**Kick-off: 10 t battery rail transfer cart**

Fabricators and press shops keep asking us for a self-propelled, battery-driven cart to move dies, coils and weldments between halls where no crane reaches. We plan 60 a year at a selling price near 25,000 euros.

**Load and duty**
- Payload 10,000 kg, its centre up to 150 mm off the middle of the deck in each direction, standing on at least 500 x 500 mm.
- About 25 m/min laden; 4.8 hours of level running on a charge; gradients up to 1 in 100.
- Emergency stop within 0.5 m. The laden cart must survive running into the track's end stops at full speed.
- Recharge within 10 hours from a 230 V, 10 A socket.

**Track and room**
- Standard gauge, 1,435 mm, rail head 40 mm wide. The track is old: a wheel may leave the rail at a bad joint.
- Usable deck at least 1.8 x 1.7 m, no higher than 700 mm above the rail.
- At most 2.8 m long and 2.1 m wide overall, with 40 mm clear above the rail head.
- No heavier than 2.5 t, so that a 3 t hoist can lift it off the track.
- Dusty halls, with short crossings in the rain.

**Use**
- The driver walks beside the cart or stands across the hall. Letting go stops it. Emergency stops within reach at both ends, to EN ISO 13850.
- A dead cart must be towable.
- The battery must come out from beside the track, without a pit and without lifting the cart.

**Our shop**
We are steel fabricators and buy in our castings. The laser takes sheet up to 1.5 m wide, and we have no machine that can mill or bore a frame once it is welded.

## Design

I start with what one wheel may have to bear. I allow 2,200 kg for the cart, so laden it weighs 12.2 t, or 120 kN. With a 1,200 wheelbase and the load 150 off centre both ways, the worst wheel takes (0.5 + 150/1,200)(0.5 + 150/1,475) = 0.38 of the payload's 98 kN, plus 5.4 kN of the cart: about 43 kN. Nothing is sprung, so when a wheel leaves the rail the heavy corner takes about 0.6 of everything, 72 kN. I also allow 5 kN sideways on a flange.

For the drive I assume a running resistance of 1.2 %, which is 1.4 kN. The gradient adds 1.2 kN.

**Where the battery goes**

A battery at one end would be easy to reach, but its tray is 420 wide. Added to a cart that is already 2,735 over the buffers, it makes 3,155, and the limit is 2,800. So the battery lies under the deck and leaves sideways, as a drawer through one side of the frame. The controls do need standing access, so they get a lidded box, 276 deep, on a braced ledge at the rear.

The deck comes out 610 above the rail: the 250-high battery blocks stand under a cross beam 210 deep.

The frame has two box beams, each 240 wide inside and astride its wheels, joined by four cross beams. Three stringers run lengthwise under the deck between them. With the 500 mm load beside one cross beam, that beam takes about 66 kN: 66 x (1.21/4 - 0.5/8) = 16 kN m. With its 80 x 10 lower flange and a 286 strip of deck it has about 280 cm³, so 57 MPa. The 9.53 deck spans 290 between stringers: 0.39 x 290²/12 over 9.53²/6 gives 181 MPa. That is well above the stress in the beams.

The drawer's hatch leaves only 190 of the side plate above it. A beam carries at most 59 kN, or 14 kN m. If a 190 strip of each web took it all, they would see 92 MPa, so the hatch can stay.

The frame's plate is S235, laser cut except for the thick bearing pads, which are plasma cut, and the bars and channels are sawn. None of this needs tooling at 60 a year. The deck is wider than the laser takes, so it is two halves, butt welded over the middle stringer.

**Wheels on a frame nobody can bore**

An overhung wheel needs only one pair of bearings on one side, but it puts 72 x 0.083 + 0.75 = 6.7 kN m into its axle. With a bearing on each side the moment is 3.4 kN m. I take the second: a C45 axle with a 70 wheel seat and 60 journals, and 114 MPa at the keyed seat. Fatigue there, with keyway and press fit, isn't shown yet and must be calculated before release. The bearings are 22212 spherical rollers rated 159 kN. At 21.5 kN each, or 40 kN equivalent with a steady 5 kN on the flange, they last (159/40)^(10/3) = 100 million turns, or 63,000 hours, and they forgive some misalignment.

One long axle across the cart would need four bearings in line in a welded frame. Instead each wheel has its own stub axle. Its two housings sit under a 24 mm pad that is faced before welding, so the cart's weight presses pad on housing, and two M16 studs to each housing only hold it there. A stainless shim, 0.3 to 2.28 thick, levels each housing. Once the wheel is aligned, the pad is drilled and reamed through each housing for two dowels. That replaces the boring mill we don't have.

The wheels have a 300 tread and a 340 flange, with 5 mm of play to each rail. Turning them from solid would start with 71 kg to leave about 39 kg, so they are sand cast in 42CrMo4, then turned and hardened. The housings are sand cast in ductile iron, with 1.5 degrees of draft from a parting at half their width.

**One motor for two wheels**

Two geared motors would avoid a cross shaft, but they double the gearbox, brake and controller. The price decides for one set: a brushed 48 V motor of 1.6 kW and a shaft-mounted gearbox on one front axle, where they balance the rear box. Two gear couplings and a shaft of 50 mm bright bar take the drive across and forgive the frame's twist.

At 1,500 rpm the ratio of 56.7 gives 26.4 rpm, or 24.9 m/min. Climbing takes 2.63 kN x 0.15 = 395 N m, and the drive gives 520 N m continuously. Starting on the slope at 0.15 m/s² takes about 670 N m. The controller's 80 A limit caps the peak at 1,040 N m, below the 1,100 of the gearbox and the 1,120 of the couplings. That counts on a tenth lost in the gears; without it the peak is 1,155, so the limit must be set by measured torque.

The gearbox reaches 100 below the axle, so it clears the rail by 50. A 250 wheel would leave 25 and fail. Its torque arm is 400 long and puts about 3 kN into two preloaded rubbers on a post under a cross beam.

The 16 N m spring brake on the motor gives 907 N m at the axle, or 6 kN at the rail. A rod and knob through the side plate release it for towing, as long as someone holds the knob. The cart is towed by an eye of 12.7 plate at each end, in line with the middle stringer at the front and with the middle bar under the control box at the rear. The pull is 2.6 kN on the slope, or about 9 kN if the brake is left on. With the buffers fully pressed, both eyes still end at least 30 behind them.

**Energy, in and out**

Level running takes 1.4 kN x 0.415 m/s = 600 W, or about 850 W from the battery at 70 % efficiency. In 4.8 hours that is 4.1 kWh. Eight 6 V, 160 Ah gel blocks hold 7.7 kWh. Lithium would be lighter, but the mass limit allows the 248 kg of lead and the price favours it. A 20 A charger refills an empty battery in 8 hours plus the finishing stage.

The drawer runs on two bought telescopic slides of 1,400 travel, rated 500 kg a pair against about 320 kg. Fully out, the drawer tips the empty cart with 2.4 kN m against 13.6 kN m holding it down. Every block then stands clear of the deck's edge and lifts straight out.

At the end stops the cart brings 12,200 x 0.417²/2 = 1,060 J, and a motor still pushing adds about 700 J over a 100 mm stroke and its spinning rotor about 100 J, 1.9 kJ in all. One buffer may meet all of it, and one 100 long would take only 1,000 J. So the two at each end are 200 long, and each takes 2,000 J in 100 mm at no more than 63 kN. They are cellular polyurethane, as solid rubber this slender would bend aside. Struts and gussets carry each buffer's 63 kN into a stringer, with a mean compression of 87 MPa in the rear struts.

**Control and cables**

The driver uses a pendant or a radio, chosen by a key. Letting go of the direction button stops the cart on a 1.5 s ramp, in about 0.3 m. The radio's transmitter isn't in the model yet and must do the same. Stop buttons at both ends and on the pendant act through a two-channel safety relay, which cuts the drive and sets the brake. Releasing a stop starts nothing until a separate reset is pressed.

Three steel conduits through the cross beams keep battery, motor and signal cables apart. Both heavy plugs have a loop of slack. The box is 2.28 sheet, cut and bent, with cable glands and a foam-sealed lid. Grease hoses run from the housings to nipples in the end plates.

**Building and servicing it**

The frame is welded upside down on its deck, then turned for rim, ledge and tow eyes, tapped and painted. Upside down again, it receives the finished wheel units, which are shimmed, aligned and dowelled, then the cross shaft and motor. Turned over, it gets the slides and drawer, the control box, cables, buffers and lid. For service the battery door has six bolts and the lid three screws.

**Check against the brief**

- Payload: met by calculation on four wheels, with 181 of 235 MPa in the deck; a 120 % load test is to follow.
- Speed: 24.9 m/min at rated motor speed, met as "about 25".
- Running time: to be tested; by calculation it takes 53 % of the charge. At the full rated 40 A the battery would last only 4 hours.
- Gradient: met, 395 of 520 N m.
- Stopping: about 0.4 m downhill if greasy rails still give a friction of 0.1, with 0.2 s for the brake to act. To be tested.
- End stops: missed so far. One buffer alone takes 1.9 of its 2.0 kJ by calculation, but the slope can add 0.12 kJ, which leaves nothing in hand, so a stronger buffer must be chosen. Also, a buffer 0.3 m off the middle, with the laden cart's centre 0.12 m off the other way, then shoves the wheel flanges with up to 63 x 0.42/1.2 = 22 kN instead of the 5 I allow. Before release, axles, studs and the wheels' hold on the rail must be worked out for that, and the blow is to be tested.
- Recharging: 8 hours at most for the main charge, at about 6 A of the socket's 10; the length of the finishing stage is to be tested.
- Gauge: met, as the flanges' running faces are 1,425 apart.
- Usable deck 1,980 x 1,880, at 610: met.
- Overall 2,735 x 1,900: met. Clearance 50, at the gearbox: met.
- Mass: 2,200 kg estimated, to be weighed. The four lugs' eyes lie 44 inside the deck's edge, so a spreader beam that holds the slings clear of it has to be designed.
- Rain and dust: seals and glands are fitted; to be tested.
- Controls, battery access, tow eyes and a brake release for towing: provided, except for the radio's transmitter, which must still be added.
- Stops at both ends: fitted, but missed for height. The end buttons sit about 0.5 m above the rail, lower than the 0.6 m that the standard recommends. Before release, both must go up to at least 0.6 m above the floor, where an overhanging load cannot strike them. Neither the end plate nor the box has room that high, so sealed housings, their fixing and their cables must be worked out. The stop circuit is to be tested to the standard.
- Price: not costed; parts and hours must be added up before release. One drive set, lead blocks and untooled plate work serve it.

The model doesn't have the changes due before release yet: it still has the low end buttons, the 2,000 J buffers and the short coupling keys, it lacks the radio's transmitter, and its axles, studs and wheels are sized for 5 kN on a flange.

Some weak spots remain. The deck has only 1.3 times in hand to yield, so loads on small hard feet need packing. If the wheel beside the gearbox loses all grip, each coupling key sees 314 MPa at peak torque, about the yield of normalised C45, so longer keys are needed. Without springs, bad joints go straight into the frame, whose stress on three wheels has still to be worked out. With no encoder, speed sags a little under load.

design.py (build123d, millimetres) builds the pieces and their assembly, and ends with product, the parts list, where each made piece names the folder of its shop programs. Its other words: bodies: what moves as one, the first standing still; joins: how the copies of a body hold; joints: a tree, each at 0 in the pose drawn; couples: gears, screws, belts and cables; rolls: how it runs on the floor; cables: drawn only; order: each copy with the way it comes from, and how far; show: about six seconds of the product at work; along: threaded on before the wire is fixed; carries: the load of its use; yearly: how many are made in a year; spec: the ratings, loads, sizes and flows of such a product; drives: what moves each axis; tools: tool points with their payload; unit: two parts of one bought reducer or screw; tolerances: datums, sizes and fits that matter, by piece. Part 1 of 4:

FILE: design.py
"""10 t battery rail transfer cart. X along the track (front at -x), Y across, Z up; the wheel flanges stand on z = 0."""
import math

from build123d import *


# ---------------------------------------------------------------- stock
THIN, PLATE, WEB, HEAVY = 4.76, 9.53, 12.7, 25.4  # steel plate
SHEET, SHEET_R = 2.28, 2.5  # sheet of box and lid, and its inner bend radius
SMALL_CHANNEL, LARGE_CHANNEL = (75, 40, 5), (80, 43, 5)  # width, flange, wall

# ---------------------------------------------------------------- track and axles
GAUGE, RAIL_HEAD = 1435, 40  # standard gauge on 18 kg/m rail
WHEEL_Y = (GAUGE + RAIL_HEAD) / 2
AXLE_X = 600
TREAD_D, FLANGE_D = 300, 340
AXLE_Z = FLANGE_D / 2

# ---------------------------------------------------------------- frame, outside
DECK_L, DECK_W, DECK_Z = 2000, 1900, 630
UNDER_DECK = DECK_Z - PLATE
RIM_H, RIM_T, RIM_INSET = 50, 6, 4
SIDE_RIM_L, END_RIM_L = DECK_L - 2 * RIM_INSET, DECK_W - 2 * (RIM_INSET + RIM_T)
BAND_Y = 940  # face of the edge band, and edge of the end plates
BAND_Z = UNDER_DECK - SMALL_CHANNEL[0]  # its lower edge
END_X, END_Z, END_R = 988, 200, 5  # end plates: outer face, lower edge, corner
SPAN_X = END_X - WEB  # half the span between the end plates
SKIRT_Z, SKIRT_CUT, SKIRT_R = 88, 120, 50  # side plates: lower edge, corner cut at 45 degrees, its blend
BEAM_HALF = 120  # each box beam is twice this inside, astride its wheels
SIDE_Y = WHEEL_Y + BEAM_HALF + WEB  # outer face of the side plate
LUG_X, LUG_W, LUG_H, LUG_R = 850, 68, 100, 8
LUG_EYE, LUG_EYE_D = (36, -51), 36  # from the side plate and the band
COVER_D, COVER_T, COVER_BOSS_D, COVER_BOSS_T = 160, 10, 80, 5
LEDGE_X, LEDGE_Y, LEDGE_Z = 1312, 750, 290  # end, side and top
BRACE_ANGLE = 43
BRACE_FOOT_X = LEDGE_X - SMALL_CHANNEL[0] / 2 / math.sin(math.radians(BRACE_ANGLE))
BRACE_L = (BRACE_FOOT_X - END_X) / math.cos(math.radians(BRACE_ANGLE))

# ---------------------------------------------------------------- frame, inside
INNER_Y = WHEEL_Y - BEAM_HALF - WEB  # free face of the inner web
COVER_HOLE_D, AXLE_SLOT_W, SLOT_FLARE = 114, 160, 12  # ways through side plate and inner web
PAD_L, PAD_T, PAD_RISE = 400, 24, 90  # bearing pad; the housings' seat is this far above the axle
PAD_REBATE = (14, 10)  # along both edges of the pad's seat, it takes the 7 mm fillet weld
SHIM_T, SHIM_W, SHIM_PIN_HOLE = 1.21, 58, 12  # nominal; each is chosen from 0.3 to 2.28 to level its housing in the welded frame
PAD_Z = AXLE_Z + PAD_RISE + SHIM_T
PAD_WINDOW, WINDOW_R = (304, 110), 10  # for the wheel
WHEEL_ARCH_Z, RIB_SNIPE = 352, 20
BEAM_FLANGE_Z = 96  # underside of the plate that closes the beam
SILL_Z = BEAM_FLANGE_Z + PLATE
BEAM_FLANGE_L = 2 * AXLE_X - PAD_L
RIB_XS = [way * (AXLE_X + end * (PAD_L + PLATE) / 2) for way in (-1, 1) for end in (-1, 1)]
MIDDLE_RIB_XS = (0, -220)  # left beam; right beam, beside the battery's door
CROSS_XS, CROSS_H, CROSS_FLANGE = (-AXLE_X, -200, 200, AXLE_X), 200, (80, 10)  # cross beams
STRINGER_YS, STRINGER, SLOT_PLAY = (-300, 0, 300), (100, 10), 0.3
CONDUIT_D, CONDUIT_WALL, CABLE_Z = 42.4, 2, 492
CONDUIT_END_X, CONDUIT_GRIP = 800, 0.8  # rear ends; grip of the rubber bushes in the raw bore
END_PANEL_Y = -455
CONDUITS = {"Signal conduit": (-750, END_PANEL_Y), "Motor conduit": (-250, 175), "Battery conduit": (150, 400)}  # front end x, y
FRONT_WINDOWS, REAR_WINDOWS = [(END_PANEL_Y, 170, 70)], [(-430, 160, 50), (170, 160, 50), (400, 110, 50)]  # in the end plates: y, width, height
POCKET, POCKET_L, POCKET_R, POCKET_LAND = (200, 100, 5), 70, 10, 6  # hollow section that encloses the front panel's gear
GREASE_YS, GREASE_Z = (830, 790), 230  # nipples in the end plates, for the outer and the inner housings
FRAME_EARTH_Z = 360  # in the rear end plate
# The laden cart brings 1.9 kJ at 25 m/min with its motor still pushing; each buffer alone takes 2 kJ in 100 mm, and tow eyes and panel gear stand further back than that.
BUFFER_Y, BUFFER_Z, BUFFER_D, BUFFER_H, BUFFER_HOLE = STRINGER_YS[-1], 250, 100, 200, 13.5  # in line with the stringers
BUFFER_PAD_D, BUFFER_PAD_H = 90, 35  # under the front buffers
GUSSET_TOE, GUSSET_Z = 60, 205  # behind each buffer
STRUT_L, STRUT_Z = LEDGE_X - LARGE_CHANNEL[2] - END_X, BUFFER_Z + 20  # from the rear buffers to the end plate
BEARER_YS, BEARER = (-640, 0, 640), (50, 12)  # flat bars under the box
BEARER_L = LEDGE_X - LARGE_CHANNEL[1] - END_X
TOW_W, TOW_REACH, TOW_R, TOW_EYE_AT, TOW_EYE_D = 70, 70, 15, 40, 30  # level plates, in line with the middle stringer and the middle bearer

# ---------------------------------------------------------------- wheel unit: z runs outward from the middle of the wheel
WHEEL_HALF, FLANGE_T, FLANGE_TAPER = 50, 25, 3
HUB_D, RIM_BORE_D, DISC_T, DISC_DRAFT, DISC_R = 124, 244, 28, 6, 10
SEAT_D, SEAT_GRIP = 70, 0.06  # wheel seat H7/s6
BEARING_D, BEARING_OD, BEARING_W, JOURNAL_GRIP = 60, 110, 28, 0.02  # 22212 on an m6 journal
LAND_D, LAND_NOSE_D, LAND_LEAD = 80, 74, 7  # where the wheel-side seals run
HOUSING_AT, HOUSING_W, HOUSING_D, HOUSING_DRAFT = 54, 64, 150, 1.5
HOUSING_SHOULDER, HOUSING_LIP, HOUSING_LIP_D = 14, 2.5, 84
FOOT_HALF, FOOT_T, FOOT_R = 155, 28, 10
FOOT_BOLT_X, FOOT_HOLE_D, FOOT_SPOT_D, FOOT_GRIP = 108, 17.5, 40, 26  # two M16
FOOT_LEAD, FOOT_HOLE_LEAD = 3, 1.5  # chamfers that find the beam's walls and the studs
STUD_L, STUD_END = 50, 20  # DIN 939
DOWEL_X, DOWEL_D, DOWEL_L = 142, 10, 50
NIPPLE_AT, NIPPLE_SEAT, NIPPLE_SPOT_D, NIPPLE_TAP, NIPPLE_DRILL, GREASE_WAY_D = 30, 73, 14, 8, 12, 4
SET_SCREW_AT, SET_GROOVE_W, SET_GROOVE_D = 56, 9, 107  # keeps the round cover from below
COVER_PCD, COVER_HOLE, COVER_TAP, COVER_DRILL = 130, 9, 22, 27  # four M8 in the inner cover
SPIGOT_D, SPIGOT_BORE_D, ROUND_SPIGOT_L, ROUND_RECESS = 109.92, 98, 32, 14
FLOAT = 2  # the outer bearing stands this far off its shoulder
INNER_BEARING_AT = HOUSING_AT + HOUSING_SHOULDER
OUTER_BEARING_AT = INNER_BEARING_AT + FLOAT
INNER_SPIGOT_L, INNER_RECESS = HOUSING_W - HOUSING_SHOULDER - BEARING_W - 0.2, 20
WHEEL_SEAL, AXLE_SEAL = (LAND_D, 100, 10), (55, 80, 8)  # DIN 3760: shaft, bore, width
CLIP_T, CLIP_SLOT, CLIP_DEPTH, CLIP_EDGE = 2, 2.15, 1.5, 8  # DIN 471, 50 and 60
AXLE_OUT = OUTER_BEARING_AT + BEARING_W + CLIP_EDGE
AXLE_IN = INNER_BEARING_AT + BEARING_W + CLIP_EDGE
CENTRE_D = 8  # 60 degree centres in the axles' ends
ELBOW_H, ELBOW_REACH, UNION_L = 10, 22, 20  # fittings of the grease lines
SLEEVE_L, SLEEVE_BORE = OUTER_BEARING_AT - WHEEL_HALF, 59.96  # shrunk on the journal, 0.06 tight
WHEEL_KEY, GEARBOX_KEY, COUPLING_KEY = (20, 12, 80, 7.5, 4.9), (14, 9, 125, 5.5, 3.8), (14, 9, 56, 5.5, 3.8)  # DIN 6885: b, h, l, t1, t2
MOTOR_KEY, BRAKE_KEY = (8, 7, 40, 4, 3.3), (6, 6, 20, 3.5, 2.8)

# ---------------------------------------------------------------- drive
GEARBOX_Y, GEARBOX_HUB_L, GEARBOX_BORE, GEARBOX_PLAY = 500, 180, 50, 0.02
GEARBOX_R, GEARBOX_NOSE_R, GEARBOX_HALF, GEARBOX_WALL = 100, 80, 70, 9
STAGES = [(2.5, 69, 18, -55, -5), (2, 66, 17, 0, 32), (1.5, 61, 16, 36, 56)]  # from the axle: module, wheel, pinion, from z, to z
SHAFT_XS = [sum(m * (wheel + pinion) / 2 for m, wheel, pinion, *_ in STAGES[:n]) for n in range(4)]
LAY_SHAFT_D, OUTPUT_D, QUILL_D, QUILL_BEARING = 25, 70, 44, (75, 16, 102)  # the bearing's diameter, width and place
GEARBOX_MOUTH = 130  # face for the motor
ARM_L, ARM_W, ARM_T, ARM_HOLE_D = AXLE_X + CROSS_XS[1], 70, 20, 28  # torque arm cast on the gearbox; it bears 3 kN at the peak
MOTOR_X, MOTOR_Y = SHAFT_XS[3] - AXLE_X, GEARBOX_Y - GEARBOX_MOUTH
MOTOR_D, MOTOR_L, MOTOR_SHAFT_D, MOTOR_SHAFT_L, MOTOR_TAIL_D = 144, 300, 24, 50, 20
MOTOR_FLANGE_D, MOTOR_FLANGE_T, MOTOR_PCD, MOTOR_SPIGOT_D = 200, 12, 165, 130  # IEC 90 B5
TERMINAL_BOX, TERMINAL_BOX_AT = (80, 124, 84), MOTOR_Y - CONDUITS["Motor conduit"][1]  # width, top above the axis, length; its middle
MOTOR_SOCKET_H, MOTOR_SOCKET_D, MOTOR_SOCKET_L, MOTOR_PLUG_RING, MOTOR_PLUG_L = 96, 42, 18, 14, 70
BRAKE_D, BRAKE_L, BRAKE_PCD, BRAKE_SLEEVE, BRAKE_HUB_D, BRAKE_HUB_L = 128, 57.4, 112, 10, 34, 20
BRAKE_FLANGE, BRAKE_DISC, BRAKE_PLATE, BRAKE_GAP = 9, 9, 7, 0.2
BRAKE_LEAD_AT, BRAKE_LEAD_TURN = 49, 150
YOKE_AT, YOKE_W, YOKE_PIN_D, LEVER_L, LEVER_SOCKET_AT = 34, 12, 8, 150, 10  # the brake's hand release
ROD_D, ROD_L, ROD_THREAD, ROD_ENGAGED, ROD_HOLE_D = 8, 855, 20, 13, 13  # from that lever out through the right beam
ROD_Y, ROD_Z = MOTOR_Y - MOTOR_L - LEVER_SOCKET_AT - ROD_ENGAGED, AXLE_Z + LEVER_L
KNOB_D, KNOB_H, KNOB_TAP = 40, 37, 14.5  # DIN 319
FAN_AT, FAN_D, FAN_W, COWL_SEAT, COWL_L = MOTOR_L + 68, 126, 20, 15, 112
COUPLING_Y, COUPLING_GAP, COUPLING_BORE, COUPLING_HUB_L = 320, 2, 45, 70
COUPLING_D, COUPLING_T, COUPLING_PCD, COUPLING_BOLTS = 140, 12, 118, 6
COUPLING_RECESS_D, RIGID_HUB_D = 72, 76
GEARBOX_SHOULDER = WHEEL_Y - GEARBOX_Y - GEARBOX_HUB_L / 2  # along the driven axle
DRIVEN_END = WHEEL_Y - COUPLING_Y - COUPLING_GAP
CROSS_SHAFT_HALF = COUPLING_Y - COUPLING_GAP
TORQUE_BUFFER_D, TORQUE_BUFFER_H, TORQUE_PRELOAD, TORQUE_SLEEVE_D, TORQUE_WASHER_T = 60, 30, 3, 22, 6  # a rubber on each side of the arm
TORQUE_GRIP = 0.6  # of each rubber on the sleeve
TORQUE_STACK = ARM_T + 2 * (TORQUE_BUFFER_H - TORQUE_PRELOAD)
TORQUE_BOLT_L, TORQUE_TAP, TORQUE_DRILL = 110, 38, 46  # M16
CROSS_FLANGE_Z = UNDER_DECK - CROSS_H - CROSS_FLANGE[1]
TORQUE_BRACKET_L = CROSS_FLANGE_Z - AXLE_Z - TORQUE_STACK / 2

# ---------------------------------------------------------------- battery: a drawer on two telescopic rails, through the right beam
# At the rails' end stops the last block stands 39 beyond the deck's edge. The drawer's 3.1 kN then hang 700 beyond the rails' noses, which lie on the sill.
BLOCK, BLOCK_WAIST, BLOCKS_A_ROW, BLOCK_POST = (190, 244, 250), 0.5, 4, (45, 80)  # 6 V gel block, sold to +-2
BELT_T, BELT_H, BELT_Z = 8, 60, 50  # foam round each block: it takes up the tolerance and keeps a cooling gap
BLOCK_PITCH = [size + 2 * (BELT_T - BLOCK_WAIST) for size in BLOCK[:2]]
TRAY_L, TRAY_W = BLOCKS_A_ROW * BLOCK_PITCH[1], 2 * (BLOCK_PITCH[0] + THIN)
TRAY_X, TRAY_Z, TRAY_H, TRAY_R = 95, 114, 120, 6
TRAY_Y = INNER_Y + WEB - TRAY_L / 2
TRAY_END_W, TRAY_END_H = TRAY_W - 3, 230  # the ends stand back from the rails
TRAY_EARS, TRAY_BOLT, TRAY_HOLE_D = (500, 115), (234, 160), 14  # the front's ears, width and lower edge, are bolted to the inner web
TRAY_HANDLE, TRAY_HANDLE_AT = (12, 110, 60, 24), (142, 50)  # bar, width, reach, bend; place on the front
CLAMP, CLAMP_HOLE_D, CLAMP_PAD, CLAMP_GAP = (60, 30, 5), 9, (50, 10), 7  # hold-down channel; its foam is squeezed to the gap
TONGUE_H, TONGUE_REACH, TONGUE_HOLE_AT = THIN + BLOCK[2] + CLAMP_GAP, 45, 28  # seats for the hold-down on the tray's ends
CLAMP_HALF, CLAMP_BOLT_Y = TRAY_L / 2 + TONGUE_REACH, TRAY_L / 2 + TONGUE_HOLE_AT
RAIL_L, RAIL_H, RAIL_T, RAIL_WALL = 1400, 100, 28, 5  # its stroke is its length
RAIL_LIP, RAIL_PLAY, RAIL_CHASE = 24, 0.2, (20, 12)  # flanges of the fixed member; the moving one's chase passes the screws' heads
RAIL_PITCH, RAIL_SCREWS, TRAY_SCREWS, RAIL_HOLE_D, RAIL_SCREW_L = 220, 7, 5, 9, 16  # M8, into the runner and through the tray's side
RAIL_SLOT_L = 12  # the fixed member's holes are slots along it
RAIL_Z = SILL_Z + RAIL_H / 2
RAIL_SHIM, RAIL_SHIM_HOLE_D = (940, 50), 10  # on each side of the tray, SHIM_T nominal; chosen from none to 2.28 so that the rails run free between the welded runners
RUNNER, RUNNER_L, RUNNER_HALF = (RAIL_H, 10), 2 * (TRAY_Y + INNER_Y), TRAY_W / 2 + SHIM_T + RAIL_T  # flat bars that carry the rails, from the left beam on to the sill, welded parallel on a spacer bar
WEB_HATCH, SIDE_HATCH, HATCH_R = (434, 404), (524, 430), 30  # ways through the right beam: width, top
RAIL_NOTCH_Z, CLAMP_NOTCH = 220, 10  # in the inner web's hatch: top of the rails' way; room round the hold-down
DOOR, DOOR_Z, DOOR_SCREWS = (600, 370), 275, (564, 150)
POST_D, POST_H, POST_TAP = 22, 12, 15  # heavy terminals, M8 female
LUG_T, LUG_REACH, LUG_AXIS, LUG_PALM = 3, 32, 5.5, 16  # cable lug 25 mm2, M8
CAP_D, CAP_SKIRT, CAP_GRIP = 28, 8, 0.6  # rubber caps on the terminals under the deck
CONNECTOR, CONNECTOR_POLE, CONNECTOR_SCREWS = (54, 80, 36), 14, (-15, -42)  # battery socket
CONNECTOR_NOSE, CONNECTOR_TIGHT, CONNECTOR_GRIP, CONNECTOR_SEAT = (44, 26, 25), 0.04, 50, 30  # its plug, which the contacts grip; seat of its screws
CONNECTOR_AT = (BLOCK_PITCH[0] / 2 - BLOCK_POST[0] - CONNECTOR_POLE, 188)  # on the tray's front, below the minus post
FUSE_POST = 31
BATTERY_FUSE_AT = (FUSE_POST - BLOCK_PITCH[0] / 2 - BLOCK_POST[0], 154)  # below the plus post
BATTERY_LEAD_X = TRAY_X - CONNECTOR_AT[0]

# ---------------------------------------------------------------- control box
BOX_X, BOX_L, BOX_W = 1148, 276, 1400
BOX_BACK, BOX_FRONT = BOX_X - BOX_L / 2, BOX_X + BOX_L / 2
LID_L, LID_W, LID_H, LID_CORNER_GAP = 286, 1410, 39, 0.5
LID_SEAL_W, LID_SEAL_T, LID_SEAL_OVER, LID_GAP = 10, 6, 2, 4  # the lid's 9.5 kg press the walls a third into the soft foam
LID_SCREW_YS, LID_SCREW_Z, LID_HOLE_D = (-550, 0, 550), 606, 5.8  # three M5 through the skirt, on the end face
LID_STANDOFF_D, LID_STANDOFF_L, FLOOR_CORNER_R = 7.1, (LID_L - BOX_L) / 2, 3  # the standoffs bridge from wall to skirt
BOX_H = DECK_Z - SHEET - LID_GAP - LEDGE_Z
HANDLE_D, HANDLE_W, HANDLE_REACH, HANDLE_R, HANDLE_Z = 8, 62, 38, 22, 616
METER_WINDOW, METER_Z, METER_STUD_X = (48, 30), 577, 36
INLET_D, INLET_THREAD, INLET_Z = 46, 32, 512
SPARE_D, SPARE_HEAD_D, SPARE_Z = 25, 30, 355  # plugged hole, half behind the brace
RESET_Z = 520  # on the box's right side, so that it is pressed from beside the track
EARTH_X, LID_EARTH, STUD_FLANGE = 1080, (1100, -470), 0.8
PANEL_HOLE, HOLE_PLAY = 22.3, 0.3
PANEL = {"isolator": (560, 500, PANEL_HOLE), "beacon": (420, 520, PANEL_HOLE), "stop": (640, 540, PANEL_HOLE), "selector": (100, 540, PANEL_HOLE),
         "lamp": (30, 540, PANEL_HOLE), "socket": (-130, 380, 16 + HOLE_PLAY), "aerial": (-400, 520, 12 + HOLE_PLAY)}  # end face: y, z, hole
GLANDS = {"front stop": (-480, 20), "front beacon": (-430, 20), "earth": (-380, 20), "brake": (120, 20),
          "motor 2": (170, 25), "motor 1": (220, 25), "battery minus": (375, 25), "battery plus": (425, 25)}  # y, thread; a crimped lug passes through an M25
GLAND_YS, GLAND_PLAY = {name: y for name, (y, _) in GLANDS.items()}, 0.2
GLAND_SIZES = {20: (25, 27, 9, 13, 26), 25: (30, 30, 10, 17, 32)}  # across flats, height, thread's length, bore, locknut's flats
HOLDER_Y, HOLDER_Z, HOLDER_W, HOLDER_DEPTH, HOLDER_BACK, HOLDER_LIP = -250, 320, 70, 58, 125, 58
CHEEK_SLOPE = 25  # the holder's sides reach above the pendant's centre of mass
PENDANT = (50, 66, 200)
END_PANEL, END_PANEL_SCREWS, END_PANEL_DEVICE_Y, PANEL_BOLT_HOLE = (280, 160), (250, 130), 50, 6.6  # on the front end plate
GASKET_T, GASKET_GAP = 2, 1.7  # free and squeezed
BASE_T, BASE_L, BASE_W, BASE_LIP, BASE_R = THIN, 230, 1340, 34, 6  # control plate
BOX_BOLT_X, BOX_HOLE_D, SPACER_H = 85, 9, 12
BASE_Z = LEDGE_Z + SHEET + SPACER_H
BASE_TOP = BASE_Z + BASE_T
FOOT_PLATE = 4  # feet of the bought modules
MODULES = {  # on the control plate: place x, y; body x, y, z; screws from its middle
    "Fuse holder": ((1162, 456), (40, 92, 22), [(0, -56), (0, 56)]),
    "Tap fuses": ((1090, 560), (50, 80, 30), [(0, -48), (0, 48)]),
    "Line contactor": ((1211, 400), (50, 76, 68), [(0, -48), (0, 48)]),
    "Motor controller": ((1150, 190), (170, 184, 68), [(x, y) for x in (-70, 70) for y in (-102, 102)]),
    "Converter": ((1078, -225), (60, 90, 35), [(0, -55), (0, 55)]),
    "Safety relay": ((1140, -225), (45, 90, 100), [(0, -55), (0, 55)]),
    "Radio receiver": ((1210, -225), (80, 90, 45), [(0, -55), (0, 55)]),
    "Charger": ((1148, -430), (170, 230, 85), [(x, y) for x in (-60, 60) for y in (-125, 125)]),
    "Mains breaker": ((1175, -615), (60, 70, 75), [(0, -42), (0, 42)]),
    "Earth bar": ((1105, -615), (16, 68, 14), [(0, -42), (0, 42)]),
}
POSTS = {"Fuse holder": [(0, -FUSE_POST), (0, FUSE_POST)], "Line contactor": [(0, 20), (0, -20)], "Motor controller": [(61, 70), (0, 70), (10, 30), (10, -20)]}
EARTH_WAYS = {"wall": -24, "inlet": -12, "lid": 0, "frame": 12, "charger": 24}  # along the earth bar
ISOLATOR_DEPTH, ISOLATOR_POST = 55, 20
BOARD_Y, BOARD, BOARD_T, BOARD_R, STANDOFF_H = -40, (110, 220), 1.6, 3, 10  # relay board
BOARD_HOLES, BOARD_HOLE_D = [(x, y) for x in (-49, 49) for y in (-104, 0, 104)], 3.2
HEADER_X, HEADER_H = 46, 9.2
HEADERS = {  # side of the board, y; their plugs are coded
    "contactor": (-1, 88), "controller": (-1, 56), "brake": (-1, 20), "front beacon": (-1, -14), "front stop": (-1, -31), "safety": (-1, -63), "supply": (-1, -91),
    "rear beacon": (1, 91), "lamp": (1, 78), "reset": (1, 65), "rear stop": (1, 48), "selector": (1, 22), "pendant": (1, -29), "radio": (1, -75),
}

X, Y, Z = Vector(1, 0, 0), Vector(0, 1, 0), Vector(0, 0, 1)
UP = (Align.CENTER, Align.CENTER, Align.MIN)
DOWN = (Align.CENTER, Align.CENTER, Align.MAX)


# ================================================================ shared features
def outline(corners):
    """A closed sketch through corners (x, y), or (x, y, radius) where one is rounded."""
    with BuildSketch() as sketch:
        with BuildLine():
            Polyline(*[corner[:2] for corner in corners], close=True)
        make_face()
        for x, y, radius in (corner for corner in corners if len(corner) == 3):
            fillet(sketch.vertices().sort_by_distance((x, y, 0))[0], radius)
    return sketch.sketch


def mirrored(corners):
    """The right half of an outline, continued through its left half."""
    return corners + [(-x, *rest) for x, *rest in reversed(corners)]


def turned(corners):
    """A half section (radius, z) revolved about z."""
    with BuildPart() as body:
        revolve(Plane.XZ * outline(corners), Axis.Z)
    return body.part


def ring(bore, outside, height):
    with BuildPart() as body:
        Cylinder(outside / 2, height, align=UP)
        Hole(bore / 2)
    return body.part


def flat_bar(length, width, thickness):
    with BuildPart() as bar:
        Box(length, width, thickness, align=UP)
    return bar.part


def channel(section, start, end):
    """A rolled channel along x, its back on z = 0. Each end is (x, mitre, bevel)."""
    width, flange, wall = section
    with BuildPart() as bar:
        with BuildSketch(Plane.YZ.offset(start[0] - width)):
            Rectangle(width, flange, align=(Align.CENTER, Align.MIN))
            with Locations((0, wall)):
                Rectangle(width - 2 * wall, flange, align=(Align.CENTER, Align.MIN), mode=Mode.SUBTRACT)
        extrude(amount=end[0] - start[0] + 2 * width)
        for (x, mitre, bevel), keep in ((start, Keep.TOP), (end, Keep.BOTTOM)):
            split(bisect_by=Plane((x, 0, 0), z_dir=(1, -math.tan(math.radians(mitre)), -math.tan(math.radians(bevel)))), keep=keep)
    return bar.part


def folded_u(width, left, right, length, thickness, radius):
    """Sheet bent to a U that is open to +z, `width` along x, with legs `left` and `right` high."""
    half, outer = width / 2, radius + thickness
    section = outline([(-half, left), (-half, 0, outer), (half, 0, outer), (half, right), (half - thickness, right),
                       (half - thickness, thickness, radius), (thickness - half, thickness, radius), (thickness - half, left)])
    with BuildPart() as body:
        extrude(Plane.XZ * section, length / 2, both=True)
    return body.part


def bow(bar, width, reach, radius):
    """A handle bent from round bar, its ends on y = 0."""
    with BuildPart() as handle:
        with BuildLine() as path:
            FilletPolyline((-width / 2, 0), (-width / 2, reach), (width / 2, reach), (width / 2, 0), radius=radius)
        with BuildSketch(Plane((-width / 2, 0, 0), z_dir=Y)):
            Circle(bar / 2)
        sweep(path=path.line)
    return handle.part


def key_seat(key, shaft_d, z):
    """The closed keyway that a parallel key lies in, on the +y side of a shaft along z."""
    width, _, length, depth, _ = key
    with BuildPart() as seat:
        with BuildSketch(Plane((0, shaft_d / 2 - depth, z), x_dir=Z, z_dir=Y)):
            SlotOverall(length, width)
        extrude(amount=2 * depth)
    return seat.part


def keyed_bore(key, bore):
    with BuildSketch() as sketch:
        Circle(bore / 2)
        Rectangle(key[0], bore / 2 + key[4], align=(Align.CENTER, Align.MIN))
    return sketch.sketch


def facing(at, way, up=Z):
    """A place whose z axis points `way` and whose y axis points `up`."""
    return Plane(origin=at, x_dir=Vector(up).cross(Vector(way)), z_dir=way).location


def circle_of(diameter, count, start=0):
    turns = [math.radians(start + 360 * n / count) for n in range(count)]
    return [(diameter / 2 * math.cos(turn), diameter / 2 * math.sin(turn)) for turn in turns]


# ================================================================ frame
def make_deck_plate():
    """Half of the deck, butt welded over the middle stringer and ground flush; the whole is wider than the laser's table"""
    with BuildPart() as deck:
        Box(DECK_L, DECK_W / 2, PLATE, align=(Align.CENTER, Align.MIN, Align.MIN))
    return deck.part


def beam_web_outline():
    return outline(mirrored([(SPAN_X - SKIRT_CUT, SKIRT_Z, SKIRT_R), (SPAN_X, SKIRT_Z + SKIRT_CUT), (SPAN_X, UNDER_DECK)]))


def make_side_plate():
    with BuildPart() as plate:
        extrude(beam_web_outline(), WEB, dir=Z)
        with Locations((-AXLE_X, AXLE_Z), (AXLE_X, AXLE_Z)):
            Hole(COVER_HOLE_D / 2)
    return plate.part


def make_inner_web():
    with BuildPart() as plate:
        extrude(beam_web_outline(), WEB, dir=Z)
        with BuildSketch():  # the wheel units come into these slots
            with Locations((-AXLE_X, 0), (AXLE_X, 0)):
                SlotCenterToCenter(2 * AXLE_Z, AXLE_SLOT_W, rotation=90)
                add(outline(mirrored([(AXLE_SLOT_W / 2 + SLOT_FLARE, SKIRT_Z), (AXLE_SLOT_W / 2, SKIRT_Z + 2 * SLOT_FLARE)])))
        extrude(amount=WEB, mode=Mode.SUBTRACT)
    return plate.part


def with_hatch(plain, corners):
    """A plate of the right beam, with the ways for the battery and for the brake's release rod. The beam's flange is the sill."""
    with BuildPart() as plate:
        add(plain)
        with BuildSketch():
            with Locations((TRAY_X, 0)):
                add(outline(mirrored(corners)))
            with Locations((MOTOR_X, ROD_Z)):
                Circle(ROD_HOLE_D / 2)
        extrude(amount=WEB, mode=Mode.SUBTRACT)
    return plate.part


DOOR_HOLES = [(way * DOOR_SCREWS[0] / 2, row * DOOR_SCREWS[1]) for way in (-1, 1) for row in (-1, 0, 1)]
DOOR_TAPS = [(TRAY_X + x, DOOR_Z + z) for x, z in DOOR_HOLES]
TRAY_HOLES = [(way * TRAY_BOLT[0], TRAY_BOLT[1]) for way in (-1, 1)]
TRAY_TAPS = [(TRAY_X + x, TRAY_Z + z) for x, z in TRAY_HOLES]


def make_door_side_plate():
    half, top = SIDE_HATCH[0] / 2, SIDE_HATCH[1]
    with BuildPart() as plate:
        add(with_hatch(make_side_plate(), [(half, SILL_Z, WINDOW_R), (half, top, HATCH_R)]))
        with Locations(*DOOR_TAPS):
            Hole(6 / 2)
    return plate.part


def make_door_inner_web():
    half, top, notch, ridge = WEB_HATCH[0] / 2, WEB_HATCH[1], RUNNER_HALF + RUNNER[1] + SLOT_PLAY / 2, CLAMP[0] / 2 + CLAMP_NOTCH
    hatch = [(notch, SILL_Z), (notch, RAIL_NOTCH_Z, WINDOW_R), (half, RAIL_NOTCH_Z, WINDOW_R), (half, top, HATCH_R),
             (ridge + CLAMP_NOTCH, top, WINDOW_R), (ridge, top + CLAMP_NOTCH, WINDOW_R)]
    with BuildPart() as plate:
        add(with_hatch(make_inner_web(), hatch))
        with Locations(*TRAY_TAPS):
            Hole(12 / 2)
        with Locations((BATTERY_LEAD_X, CABLE_Z)):
            Hole(CONDUIT_D / 2 - CONDUIT_WALL)
    return plate.part


def rib_outline(foot):
    """A rib across a box beam; its sniped corners clear the long welds and vent the cells."""
    return outline(mirrored(foot + [(BEAM_HALF, UNDER_DECK - RIB_SNIPE), (BEAM_HALF - RIB_SNIPE, UNDER_DECK)]))


def make_beam_rib():
    with BuildPart() as rib:
        extrude(rib_outline([(BEAM_HALF - RIB_SNIPE, SILL_Z), (BEAM_HALF, SILL_Z + RIB_SNIPE)]), PLATE, dir=Z)
    return rib.part


def make_wheel_rib():
    low, half = PAD_Z + PAD_T, PAD_WINDOW[1] / 2
    with BuildPart() as rib:
        extrude(rib_outline([(half, WHEEL_ARCH_Z, WINDOW_R), (half, low), (BEAM_HALF, low)]), PLATE, dir=Z)
    return rib.part


def make_beam_flange():
    return flat_bar(BEAM_FLANGE_L, 2 * BEAM_HALF, PLATE)


def pad_holes(x):
    return [(way * x, side * (HOUSING_AT + HOUSING_W / 2)) for way in (-1, 1) for side in (-1, 1)]


def make_bearing_pad():
    """Seats both housings of a wheel on its faced underside, z = 0."""
    with BuildPart() as pad:
        with BuildSketch():
            Rectangle(PAD_L, 2 * BEAM_HALF)
            RectangleRounded(*PAD_WINDOW, WINDOW_R, mode=Mode.SUBTRACT)
        extrude(amount=PAD_T)
        with GridLocations(0, 2 * BEAM_HALF - PAD_REBATE[0], 1, 2):
            Box(PAD_L, *PAD_REBATE, align=UP, mode=Mode.SUBTRACT)
        with Locations(*pad_holes(FOOT_BOLT_X)):
            Hole(16 / 2)
        with Locations(*pad_holes(DOWEL_X)):
            Hole(DOWEL_D / 2)
    return pad.part


def make_cross_web():
    with BuildPart() as web:
        with BuildSketch():
            with Locations((0, UNDER_DECK)):
                Rectangle(2 * INNER_Y, CROSS_H, align=(Align.CENTER, Align.MAX))
            with Locations(*[(y, UNDER_DECK) for y in STRINGER_YS]):
                Rectangle(STRINGER[1] + SLOT_PLAY, 2 * STRINGER[0], mode=Mode.SUBTRACT)
            with Locations(*[(y, CABLE_Z) for _, y in CONDUITS.values()]):
                Circle((CONDUIT_D + SLOT_PLAY) / 2, mode=Mode.SUBTRACT)
        extrude(amount=WEB)
    return web.part


def make_cross_flange():
    return flat_bar(2 * INNER_Y, *CROSS_FLANGE)


def make_stringer():
    return flat_bar(2 * SPAN_X, *STRINGER)


def conduit(name):
    return ring(CONDUIT_D - 2 * CONDUIT_WALL, CONDUIT_D, CONDUIT_END_X - CONDUITS[name][0])


def make_signal_conduit():
    return conduit("Signal conduit")


def make_motor_conduit():
    return conduit("Motor conduit")


def make_battery_conduit():
    return conduit("Battery conduit")


GREASE_HOLES = [(side * y, GREASE_Z) for side in (-1, 1) for y in GREASE_YS]
END_PANEL_HOLES = [(way * END_PANEL_SCREWS[0] / 2, level * END_PANEL_SCREWS[1] / 2) for way in (-1, 0, 1) for level in (-1, 1)]
END_PANEL_TAPS = [(END_PANEL_Y + y, CABLE_Z + z) for y, z in END_PANEL_HOLES]
FRAME_EARTH_TAP = (GLAND_YS["earth"], FRAME_EARTH_Z)


def end_plate(windows, m6_taps):
    with BuildPart() as plate:
        extrude(outline(mirrored([(BAND_Y, END_Z, END_R), (BAND_Y, UNDER_DECK)])), WEB, dir=Z)
        with BuildSketch():
            for y, width, height in windows:
                with Locations((y, CABLE_Z)):
                    RectangleRounded(width, height, WINDOW_R)
        extrude(amount=WEB, mode=Mode.SUBTRACT)
        with Locations(*GREASE_HOLES):
            Hole(8 / 2)
        with Locations(*m6_taps):
            Hole(6 / 2)
    return plate.part


def make_front_end_plate():
    return end_plate(FRONT_WINDOWS, END_PANEL_TAPS)


def make_rear_end_plate():
    return end_plate(REAR_WINDOWS, [FRAME_EARTH_TAP])


def make_panel_pocket():
    width, height, wall = POCKET
    with BuildPart() as pocket:
        with BuildSketch():
            RectangleRounded(width, height, POCKET_R)
            RectangleRounded(width - 2 * wall, height - 2 * wall, POCKET_R - wall, mode=Mode.SUBTRACT)
        extrude(amount=POCKET_L)
    return pocket.part


def make_pocket_back():
    with BuildPart() as back:
        with BuildSketch():
            RectangleRounded(POCKET[0] + 2 * POCKET_LAND, POCKET[1] + 2 * POCKET_LAND, POCKET_R + POCKET_LAND)
        extrude(amount=SHEET)
        with GridLocations(2 * END_PANEL_DEVICE_Y, 0, 2, 1):
            Hole((20 + GLAND_PLAY) / 2)
    return back.part


def make_buffer_pad():
    return ring(12, BUFFER_PAD_D, BUFFER_PAD_H)


def make_buffer_gusset():
    """Leads a buffer's blow from the end plate, at x = 0, into a stringer and the next cross beam."""
    reach, top = SPAN_X - CROSS_XS[-1] - WEB / 2, UNDER_DECK - STRINGER[0]
    with BuildPart() as gusset:
        extrude(outline([(0, GUSSET_Z), (GUSSET_TOE, GUSSET_Z, WINDOW_R), (reach, top - GUSSET_TOE), (reach, top), (0, top)]), PLATE, dir=Z)
    return gusset.part


STRUT_ENDS = (0, 0, 0), (STRUT_L, 0, 0)


def make_buffer_strut():
    return channel(SMALL_CHANNEL, *STRUT_ENDS)


def make_edge_band():
    return channel(SMALL_CHANNEL, (-SPAN_X, 0, 0), (SPAN_X, 0, 0))


def make_lifting_lug():
    with BuildPart() as lug:
        extrude(outline([(0, 0), (0, -LUG_H), (LUG_W, -LUG_H, LUG_R), (LUG_W, 0)]), WEB, dir=Z)
        with Locations(LUG_EYE):
            Hole(LUG_EYE_D / 2)
    return lug.part


def make_tow_eye():
    """Its root lies on y = 0."""
    with BuildPart() as eye:
        extrude(outline(mirrored([(TOW_W / 2, 0), (TOW_W / 2, TOW_REACH, TOW_R)])), WEB, dir=Z)
        with Locations((0, TOW_EYE_AT)):
            Hole(TOW_EYE_D / 2)
    return eye.part


def make_side_rim():
    return flat_bar(SIDE_RIM_L, RIM_H, RIM_T)


def make_end_rim():
    return flat_bar(END_RIM_L, RIM_H, RIM_T)


LEDGE_ARM_ENDS = (0, 0, 0), (LEDGE_X - END_X, 0, -45)
LEDGE_BEAM_ENDS = (-LEDGE_Y, 0, 45), (LEDGE_Y, 0, -45)


def make_ledge_arm():
    return channel(LARGE_CHANNEL, *LEDGE_ARM_ENDS)


def make_ledge_beam():
    with BuildPart() as beam:
        add(channel(LARGE_CHANNEL, *LEDGE_BEAM_ENDS))
        with Locations((-BUFFER_Y, 0), (BUFFER_Y, 0)):
            Hole(BUFFER_HOLE / 2)
    return beam.part


def brace_ends(hand):
    return (0, hand * (BRACE_ANGLE - 90), 0), (BRACE_L, hand * BRACE_ANGLE, 0)


def make_left_brace():
    return channel(SMALL_CHANNEL, *brace_ends(1))


def make_right_brace():
    return channel(SMALL_CHANNEL, *brace_ends(-1))


BEARER_HOLES = [(BOX_X + way * BOX_BOLT_X - END_X - BEARER_L / 2, 0) for way in (-1, 1)]


def make_box_bearer():
    with BuildPart() as bar:
        add(flat_bar(BEARER_L, *BEARER))
        with Locations(*BEARER_HOLES):
            Hole(8 / 2)
    return bar.part


RAIL_HOLES, TRAY_RAIL_HOLES = ([((n - (count - 1) / 2) * RAIL_PITCH, 0) for n in range(count)] for count in (RAIL_SCREWS, TRAY_SCREWS))


def make_tray_runner():
    with BuildPart() as bar:
        add(flat_bar(RUNNER_L, *RUNNER))
        with Locations(*RAIL_HOLES):
            Hole(8 / 2)
    return bar.part


def make_torque_bracket():
    """A post under the cross beam; the upper rubber of the torque arm bears on z = 0."""
    with BuildPart() as post:
        Cylinder(TORQUE_BUFFER_D / 2, TORQUE_BRACKET_L, align=UP)
        with Locations(Plane.XY.reverse()):
            Hole(16 / 2, TORQUE_TAP)
            Hole(14 / 2, TORQUE_DRILL)
    return post.part


# ================================================================ running gear
def wheel_dish(side):
    """The cast hollow between hub and rim on one side of the wheel, from the hub outward."""
    face, disc = side * WHEEL_HALF, side * DISC_T / 2
    return [(HUB_D / 2, face), (HUB_D / 2 + DISC_DRAFT, disc, DISC_R), (RIM_BORE_D / 2 - DISC_DRAFT, disc, DISC_R), (RIM_BORE_D / 2, face)]


FLANGE_FACE = FLANGE_T - WHEEL_HALF
WHEEL_TREAD = [(TREAD_D / 2 - 3, WHEEL_HALF), (TREAD_D / 2, WHEEL_HALF - 3), (TREAD_D / 2, FLANGE_FACE, 4), (FLANGE_D / 2, FLANGE_FACE - FLANGE_TAPER, 6)]
WHEEL_BACK = [(FLANGE_D / 2, 3 - WHEEL_HALF), (FLANGE_D / 2 - 3, -WHEEL_HALF)]
WHEEL_LEAD = 2  # chamfer of the bore


def make_wheel():
    bore = [(SEAT_D / 2 + WHEEL_LEAD, -WHEEL_HALF), (SEAT_D / 2, WHEEL_LEAD - WHEEL_HALF), (SEAT_D / 2, WHEEL_HALF - WHEEL_LEAD), (SEAT_D / 2 + WHEEL_LEAD, WHEEL_HALF)]
    with BuildPart() as wheel:
        add(turned(bore + wheel_dish(1) + WHEEL_TREAD + WHEEL_BACK + wheel_dish(-1)[::-1]))
        with BuildSketch():
            Rectangle(WHEEL_KEY[0], SEAT_D / 2 + WHEEL_KEY[4], align=(Align.CENTER, Align.MIN))
        extrude(amount=WHEEL_HALF, both=True, mode=Mode.SUBTRACT)
    return wheel.part


JOURNAL_R, SEAT_R = (BEARING_D + JOURNAL_GRIP) / 2, (SEAT_D + SEAT_GRIP) / 2
GEARBOX_SEAT_R, COUPLING_SEAT_R = (GEARBOX_BORE - GEARBOX_PLAY) / 2, (COUPLING_BORE + JOURNAL_GRIP) / 2
AXLE_OUTER_SIDE = [(JOURNAL_R - 1, AXLE_OUT), (JOURNAL_R, AXLE_OUT - 2), (JOURNAL_R, WHEEL_HALF - 1, 1.2), (SEAT_R - 1, WHEEL_HALF - 1), (SEAT_R, WHEEL_HALF - 5),
                   (SEAT_R, -WHEEL_HALF, 1.6), (LAND_D / 2 - 0.5, -WHEEL_HALF), (LAND_D / 2, -WHEEL_HALF - 0.5)]
AXLE_INNER_SIDE = [(LAND_D / 2, LAND_LEAD - INNER_BEARING_AT), (LAND_NOSE_D / 2, -INNER_BEARING_AT), (JOURNAL_R, -INNER_BEARING_AT, 1.2), (JOURNAL_R, 2 - AXLE_IN), (JOURNAL_R - 1, -AXLE_IN)]
AXLE_EXTENSION = [(AXLE_SEAL[0] / 2, -AXLE_IN, 1.2), (AXLE_SEAL[0] / 2, 2 - GEARBOX_SHOULDER), (AXLE_SEAL[0] / 2 - 0.6, -GEARBOX_SHOULDER), (GEARBOX_SEAT_R, -GEARBOX_SHOULDER, 0.8),
                  (GEARBOX_SEAT_R, COUPLING_HUB_L + 1 - DRIVEN_END), (GEARBOX_SEAT_R - 0.5, COUPLING_HUB_L - DRIVEN_END), (COUPLING_SEAT_R, COUPLING_HUB_L - DRIVEN_END, 0.8),
                  (COUPLING_SEAT_R, 2 - DRIVEN_END), (COUPLING_SEAT_R - 1, -DRIVEN_END)]
BEARING_GROOVES = [(BEARING_D, OUTER_BEARING_AT + BEARING_W), (BEARING_D, -INNER_BEARING_AT - BEARING_W - CLIP_SLOT)]  # shaft, lower flank
GEARBOX_GROOVE = (GEARBOX_BORE, -GEARBOX_SHOULDER - GEARBOX_HUB_L - CLIP_SLOT - 0.3)
IDLE_KEYS = [(WHEEL_KEY, SEAT_D, 0)]  # key, shaft, middle
DRIVEN_KEYS = IDLE_KEYS + [(GEARBOX_KEY, GEARBOX_BORE, GEARBOX_Y - WHEEL_Y), (COUPLING_KEY, COUPLING_BORE, COUPLING_HUB_L / 2 - DRIVEN_END)]
CENTRE_DEPTH = CENTRE_D / 2 / math.tan(math.radians(30))


def axle(profile, grooves, keys):
    top, bottom = profile[0][1], profile[-1][1]
    with BuildPart() as shaft:
        add(turned([(0, top - CENTRE_DEPTH), (CENTRE_D / 2, top), *profile, (CENTRE_D / 2, bottom), (0, bottom + CENTRE_DEPTH)]))
        for diameter, z in grooves:
            with Locations((0, 0, z)):
                add(ring(diameter - 2 * CLIP_DEPTH, diameter + 1, CLIP_SLOT), mode=Mode.SUBTRACT)
        for key in keys:
            add(key_seat(*key), mode=Mode.SUBTRACT)
    return shaft.part


def make_idle_axle():
    return axle(AXLE_OUTER_SIDE + AXLE_INNER_SIDE, BEARING_GROOVES, IDLE_KEYS)


def make_driven_axle():
    """The same on both sides, so that the gearbox can hang on either."""
    return axle(AXLE_OUTER_SIDE + AXLE_INNER_SIDE + AXLE_EXTENSION, BEARING_GROOVES + [GEARBOX_GROOVE], DRIVEN_KEYS)


CROSS_SHAFT_D = 50  # bright bar
CROSS_SHAFT_END = [(COUPLING_SEAT_R - 1, CROSS_SHAFT_HALF), (COUPLING_SEAT_R, CROSS_SHAFT_HALF - 2), (COUPLING_SEAT_R, CROSS_SHAFT_HALF - COUPLING_HUB_L, 0.8),
                   (CROSS_SHAFT_D / 2 - 0.5, CROSS_SHAFT_HALF - COUPLING_HUB_L), (CROSS_SHAFT_D / 2, CROSS_SHAFT_HALF - COUPLING_HUB_L - 0.5)]
CROSS_SHAFT_KEYS = [(COUPLING_KEY, COUPLING_BORE, way * (CROSS_SHAFT_HALF - COUPLING_HUB_L / 2)) for way in (1, -1)]


def make_cross_shaft():
    with BuildPart() as shaft:
        add(turned([(0, CROSS_SHAFT_HALF), *CROSS_SHAFT_END, *[(r, -z, *rest) for r, z, *rest in reversed(CROSS_SHAFT_END)], (0, -CROSS_SHAFT_HALF)]))
        for key in CROSS_SHAFT_KEYS:
            add(key_seat(*key), mode=Mode.SUBTRACT)
    return shaft.part


SLEEVE_OUTSIDE = [(LAND_NOSE_D / 2, SLEEVE_L), (LAND_D / 2, SLEEVE_L - LAND_LEAD), (LAND_D / 2, 0)]
SLEEVE_INSIDE = [(SLEEVE_BORE / 2 + 0.5, SLEEVE_L), (SLEEVE_BORE / 2, SLEEVE_L - 0.5), (SLEEVE_BORE / 2, 0.8), (SLEEVE_BORE / 2 + 0.8, 0)]


def make_spacer_sleeve():
    return turned(SLEEVE_OUTSIDE + SLEEVE_INSIDE[::-1])


def housing_blank(stock=0):
    """The drafted casting, parted at half its width; `stock` lies on both faces and the seat."""
    boss, under = HOUSING_D / 2, PAD_RISE - FOOT_T
    with BuildSketch(Plane.XY.offset(HOUSING_W / 2)) as parting:
        add(outline(mirrored([(boss, 0), (boss, under, FOOT_R), (FOOT_HALF, under, FOOT_R / 2), (FOOT_HALF, PAD_RISE + stock + 1)])))
        Circle(boss)
    with BuildPart() as blank:
        extrude(parting.sketch, HOUSING_W / 2 + stock, both=True, taper=HOUSING_DRAFT)
    return blank.part


HOUSING_BORE = [(BEARING_OD / 2 + 1, HOUSING_W), (BEARING_OD / 2, HOUSING_W - 1), (BEARING_OD / 2, HOUSING_SHOULDER, 0.8), (WHEEL_SEAL[1] / 2 + 0.5, HOUSING_SHOULDER),
                (WHEEL_SEAL[1] / 2, HOUSING_SHOULDER - 1.2), (WHEEL_SEAL[1] / 2, HOUSING_LIP, 0.5), (HOUSING_LIP_D / 2, HOUSING_LIP), (HOUSING_LIP_D / 2, 0)]
COVER_SCREWS = circle_of(COVER_PCD, 4, 45)


def housing():
    """z = 0 faces the wheel; the foot's seat is at +y."""
    with BuildPart() as body:
        add(housing_blank())
        split(bisect_by=Plane((0, PAD_RISE, 0), z_dir=Y), keep=Keep.BOTTOM)
        split(bisect_by=Plane((0, PAD_RISE - FOOT_LEAD, HOUSING_W), z_dir=Y + Z), keep=Keep.BOTTOM)
        add(turned([(0, HOUSING_W), *HOUSING_BORE, (0, 0)]), mode=Mode.SUBTRACT)
        with Locations(facing((0, PAD_RISE - FOOT_GRIP, HOUSING_W / 2), -Y)):
            with GridLocations(2 * FOOT_BOLT_X, 0, 2, 1):
                Hole(FOOT_HOLE_D / 2)
                Cylinder(FOOT_SPOT_D / 2, FOOT_R, align=UP, mode=Mode.SUBTRACT)
            with GridLocations(2 * DOWEL_X, 0, 2, 1):
                Hole(DOWEL_D / 2)
        with Locations(*[facing((way * FOOT_BOLT_X, PAD_RISE, HOUSING_W / 2), Y) for way in (-1, 1)]):
            CounterSinkHole(FOOT_HOLE_D / 2, FOOT_HOLE_D / 2 + FOOT_HOLE_LEAD, FOOT_GRIP, 90)
        with Locations(facing((0, -NIPPLE_SEAT, NIPPLE_AT), -Y)):  # feeds the groove in the bearing's outer ring
            Cylinder(NIPPLE_SPOT_D / 2, FOOT_R, align=UP, mode=Mode.SUBTRACT)
            Hole(8 / 2, NIPPLE_TAP)
            Hole(7 / 2, NIPPLE_DRILL)
            Hole(GREASE_WAY_D / 2, NIPPLE_SEAT)
    return body.part

def make_outer_housing():
    with BuildPart() as body:
        add(housing())
        with Locations(facing((0, -NIPPLE_SEAT, SET_SCREW_AT), -Y)):
            Hole(8 / 2, NIPPLE_SEAT)
    return body.part


def make_inner_housing():
    with BuildPart() as body:
        add(housing())
        with Locations(*[(x, y, HOUSING_W) for x, y in COVER_SCREWS]):
            Hole(8 / 2, COVER_TAP)
            Hole(6.8 / 2, COVER_DRILL)
    return body.part


def make_housing_shim():
    with BuildPart() as shim:
        with BuildSketch():
            RectangleRounded(2 * FOOT_HALF, SHIM_W, FOOT_LEAD)
        extrude(amount=SHIM_T)
        for x, diameter in ((FOOT_BOLT_X, FOOT_HOLE_D), (DOWEL_X, SHIM_PIN_HOLE)):
            with GridLocations(2 * x, 0, 2, 1):
                Hole(diameter / 2)
    return shim.part


def spigot(length):
    return [(SPIGOT_D / 2 - 1, -length), (SPIGOT_D / 2, 1 - length), (SPIGOT_D / 2, 0, 0.8)]


ROUND_COVER_FACE = [(COVER_BOSS_D / 2, COVER_T + COVER_BOSS_T, 1.5), (COVER_BOSS_D / 2, COVER_T, 1), (COVER_D / 2, COVER_T, 2)]
ROUND_COVER_BACK = spigot(ROUND_SPIGOT_L) + [(COVER_D / 2 - 0.5, 0), (COVER_D / 2, 0.5)]
SET_GROOVE_Z = HOUSING_AT + SET_SCREW_AT - BEAM_HALF - WEB - SET_GROOVE_W / 2  # its lower flank


def make_round_cover():
    """z = 0 lies on the side plate; the spigot closes the outer housing."""
    floor = ROUND_RECESS - ROUND_SPIGOT_L
    with BuildPart() as cover:
        add(turned([(0, COVER_T + COVER_BOSS_T), *ROUND_COVER_FACE, *ROUND_COVER_BACK[::-1], (SPIGOT_BORE_D / 2, -ROUND_SPIGOT_L), (SPIGOT_BORE_D / 2, floor, 1), (0, floor)]))
        with Locations((0, 0, SET_GROOVE_Z)):
            add(ring(SET_GROOVE_D, BEARING_OD, SET_GROOVE_W), mode=Mode.SUBTRACT)
    return cover.part


INNER_COVER_FACE = [(HOUSING_D / 2 - 1.5, COVER_T), (HOUSING_D / 2 - 1, COVER_T - 0.5)]
INNER_COVER_BACK = spigot(INNER_SPIGOT_L) + [(HOUSING_D / 2 - 1.5, 0), (HOUSING_D / 2 - 1, 0.5)]
INNER_FLOOR = INNER_RECESS - INNER_SPIGOT_L
AXLE_SEAL_AT = COVER_T - AXLE_SEAL[2] - 1
THROUGH_BORE = [(AXLE_SEAL[1] / 2 + 0.4, COVER_T), (AXLE_SEAL[1] / 2, COVER_T - 1), (AXLE_SEAL[1] / 2, AXLE_SEAL_AT, 0.5), (BEARING_D / 2, AXLE_SEAL_AT), (BEARING_D / 2, INNER_FLOOR)]


def inner_cover(middle):
    """z = 0 lies on the inner housing; the spigot locates the bearing's outer ring."""
    with BuildPart() as cover:
        add(turned([*INNER_COVER_FACE, *INNER_COVER_BACK[::-1], (SPIGOT_BORE_D / 2, -INNER_SPIGOT_L), (SPIGOT_BORE_D / 2, INNER_FLOOR, 1), *middle]))
        with Locations(*COVER_SCREWS):
            Hole(COVER_HOLE / 2)
    return cover.part


def make_blind_cover():
    return inner_cover([(0, INNER_FLOOR), (0, COVER_T)])


def make_through_cover():
    return inner_cover(THROUGH_BORE[::-1])


def make_release_rod():
    with BuildPart() as rod:
        Cylinder(ROD_D / 2, ROD_L, align=UP)
        chamfer(rod.edges().filter_by(GeomType.CIRCLE), 0.5)
    return rod.part


# ================================================================ battery tray
def make_battery_tray():
    with BuildPart() as tray:
        add(folded_u(TRAY_W, TRAY_H, TRAY_H, TRAY_L, THIN, TRAY_R))
        with Locations(*[facing((0, y, RAIL_Z - TRAY_Z), X) for y, _ in TRAY_RAIL_HOLES]):
            Hole(RAIL_HOLE_D / 2)
    return tray.part


def make_rail_shim():
    with BuildPart() as shim:
        with BuildSketch():
            RectangleRounded(*RAIL_SHIM, TRAY_R)
        extrude(amount=SHIM_T)
        with Locations(*TRAY_RAIL_HOLES):
            Hole(RAIL_SHIM_HOLE_D / 2)
    return shim.part


def tray_end_outline(ears, neck):
    """An end wall with the neck of its tongue, up to the height `neck`; the front one has ears above the rails."""
    half, (width, low) = TRAY_END_W / 2, TRAY_EARS
    side = [(half, low, WINDOW_R), (width / 2, low, WINDOW_R), (width / 2, TRAY_END_H, WINDOW_R)] if ears else [(half, TRAY_END_H, WINDOW_R)]
    return outline(mirrored([(half, 0, TRAY_R + THIN), *side, (CLAMP[0] / 2, TRAY_END_H, TRAY_R), (CLAMP[0] / 2, neck)]))


def tray_end(ears):
    """z = 0 is its inner face; the tongue is bent outward."""
    outer = TRAY_R + THIN
    neck = TONGUE_H - outer - 1
    tongue = outline([(neck, 0), (TONGUE_H, 0, outer), (TONGUE_H, TONGUE_REACH), (TONGUE_H - THIN, TONGUE_REACH), (TONGUE_H - THIN, THIN, TRAY_R), (neck, THIN)])
    with BuildPart() as wall:
        extrude(tray_end_outline(ears, neck), THIN, dir=Z)
        extrude(Plane.YZ * tongue, CLAMP[0] / 2, both=True)
        with Locations(facing((0, TONGUE_H, TONGUE_HOLE_AT), Y)):
            Hole(8 / 2, 2 * THIN)
    return wall.part


def make_tray_back():
    return tray_end(ears=False)


BATTERY_FUSE_TAPS = [(BATTERY_FUSE_AT[0] + along, BATTERY_FUSE_AT[1]) for _, along in MODULES["Fuse holder"][2]]
CONNECTOR_TAPS = [(CONNECTOR_AT[0], CONNECTOR_AT[1] + y) for y in CONNECTOR_SCREWS]


def make_tray_front():
    with BuildPart() as wall:
        add(tray_end(ears=True))
        for spots, diameter in ((TRAY_HOLES, TRAY_HOLE_D), (BATTERY_FUSE_TAPS, 4), (CONNECTOR_TAPS, 6)):
            with Locations(*spots):
                Hole(diameter / 2)
    return wall.part


def make_tray_handle():
    return bow(*TRAY_HANDLE)


CLAMP_ENDS = (-CLAMP_HALF, 0, 0), (CLAMP_HALF, 0, 0)
CLAMP_HOLES = [(way * CLAMP_BOLT_Y, 0) for way in (-1, 1)]


def make_battery_clamp():
    """Bolted solid on both tongues, so that it bears only the spring of its foam."""
    with BuildPart() as bar:
        add(channel(CLAMP, *CLAMP_ENDS))
        with Locations(*CLAMP_HOLES):
            Hole(CLAMP_HOLE_D / 2)
    return bar.part


def make_battery_door():
    with BuildPart() as door:
        with BuildSketch():
            RectangleRounded(*DOOR, WINDOW_R)
        extrude(amount=SHEET)
        with Locations(*DOOR_HOLES):
            Hole(PANEL_BOLT_HOLE / 2)
    return door.part
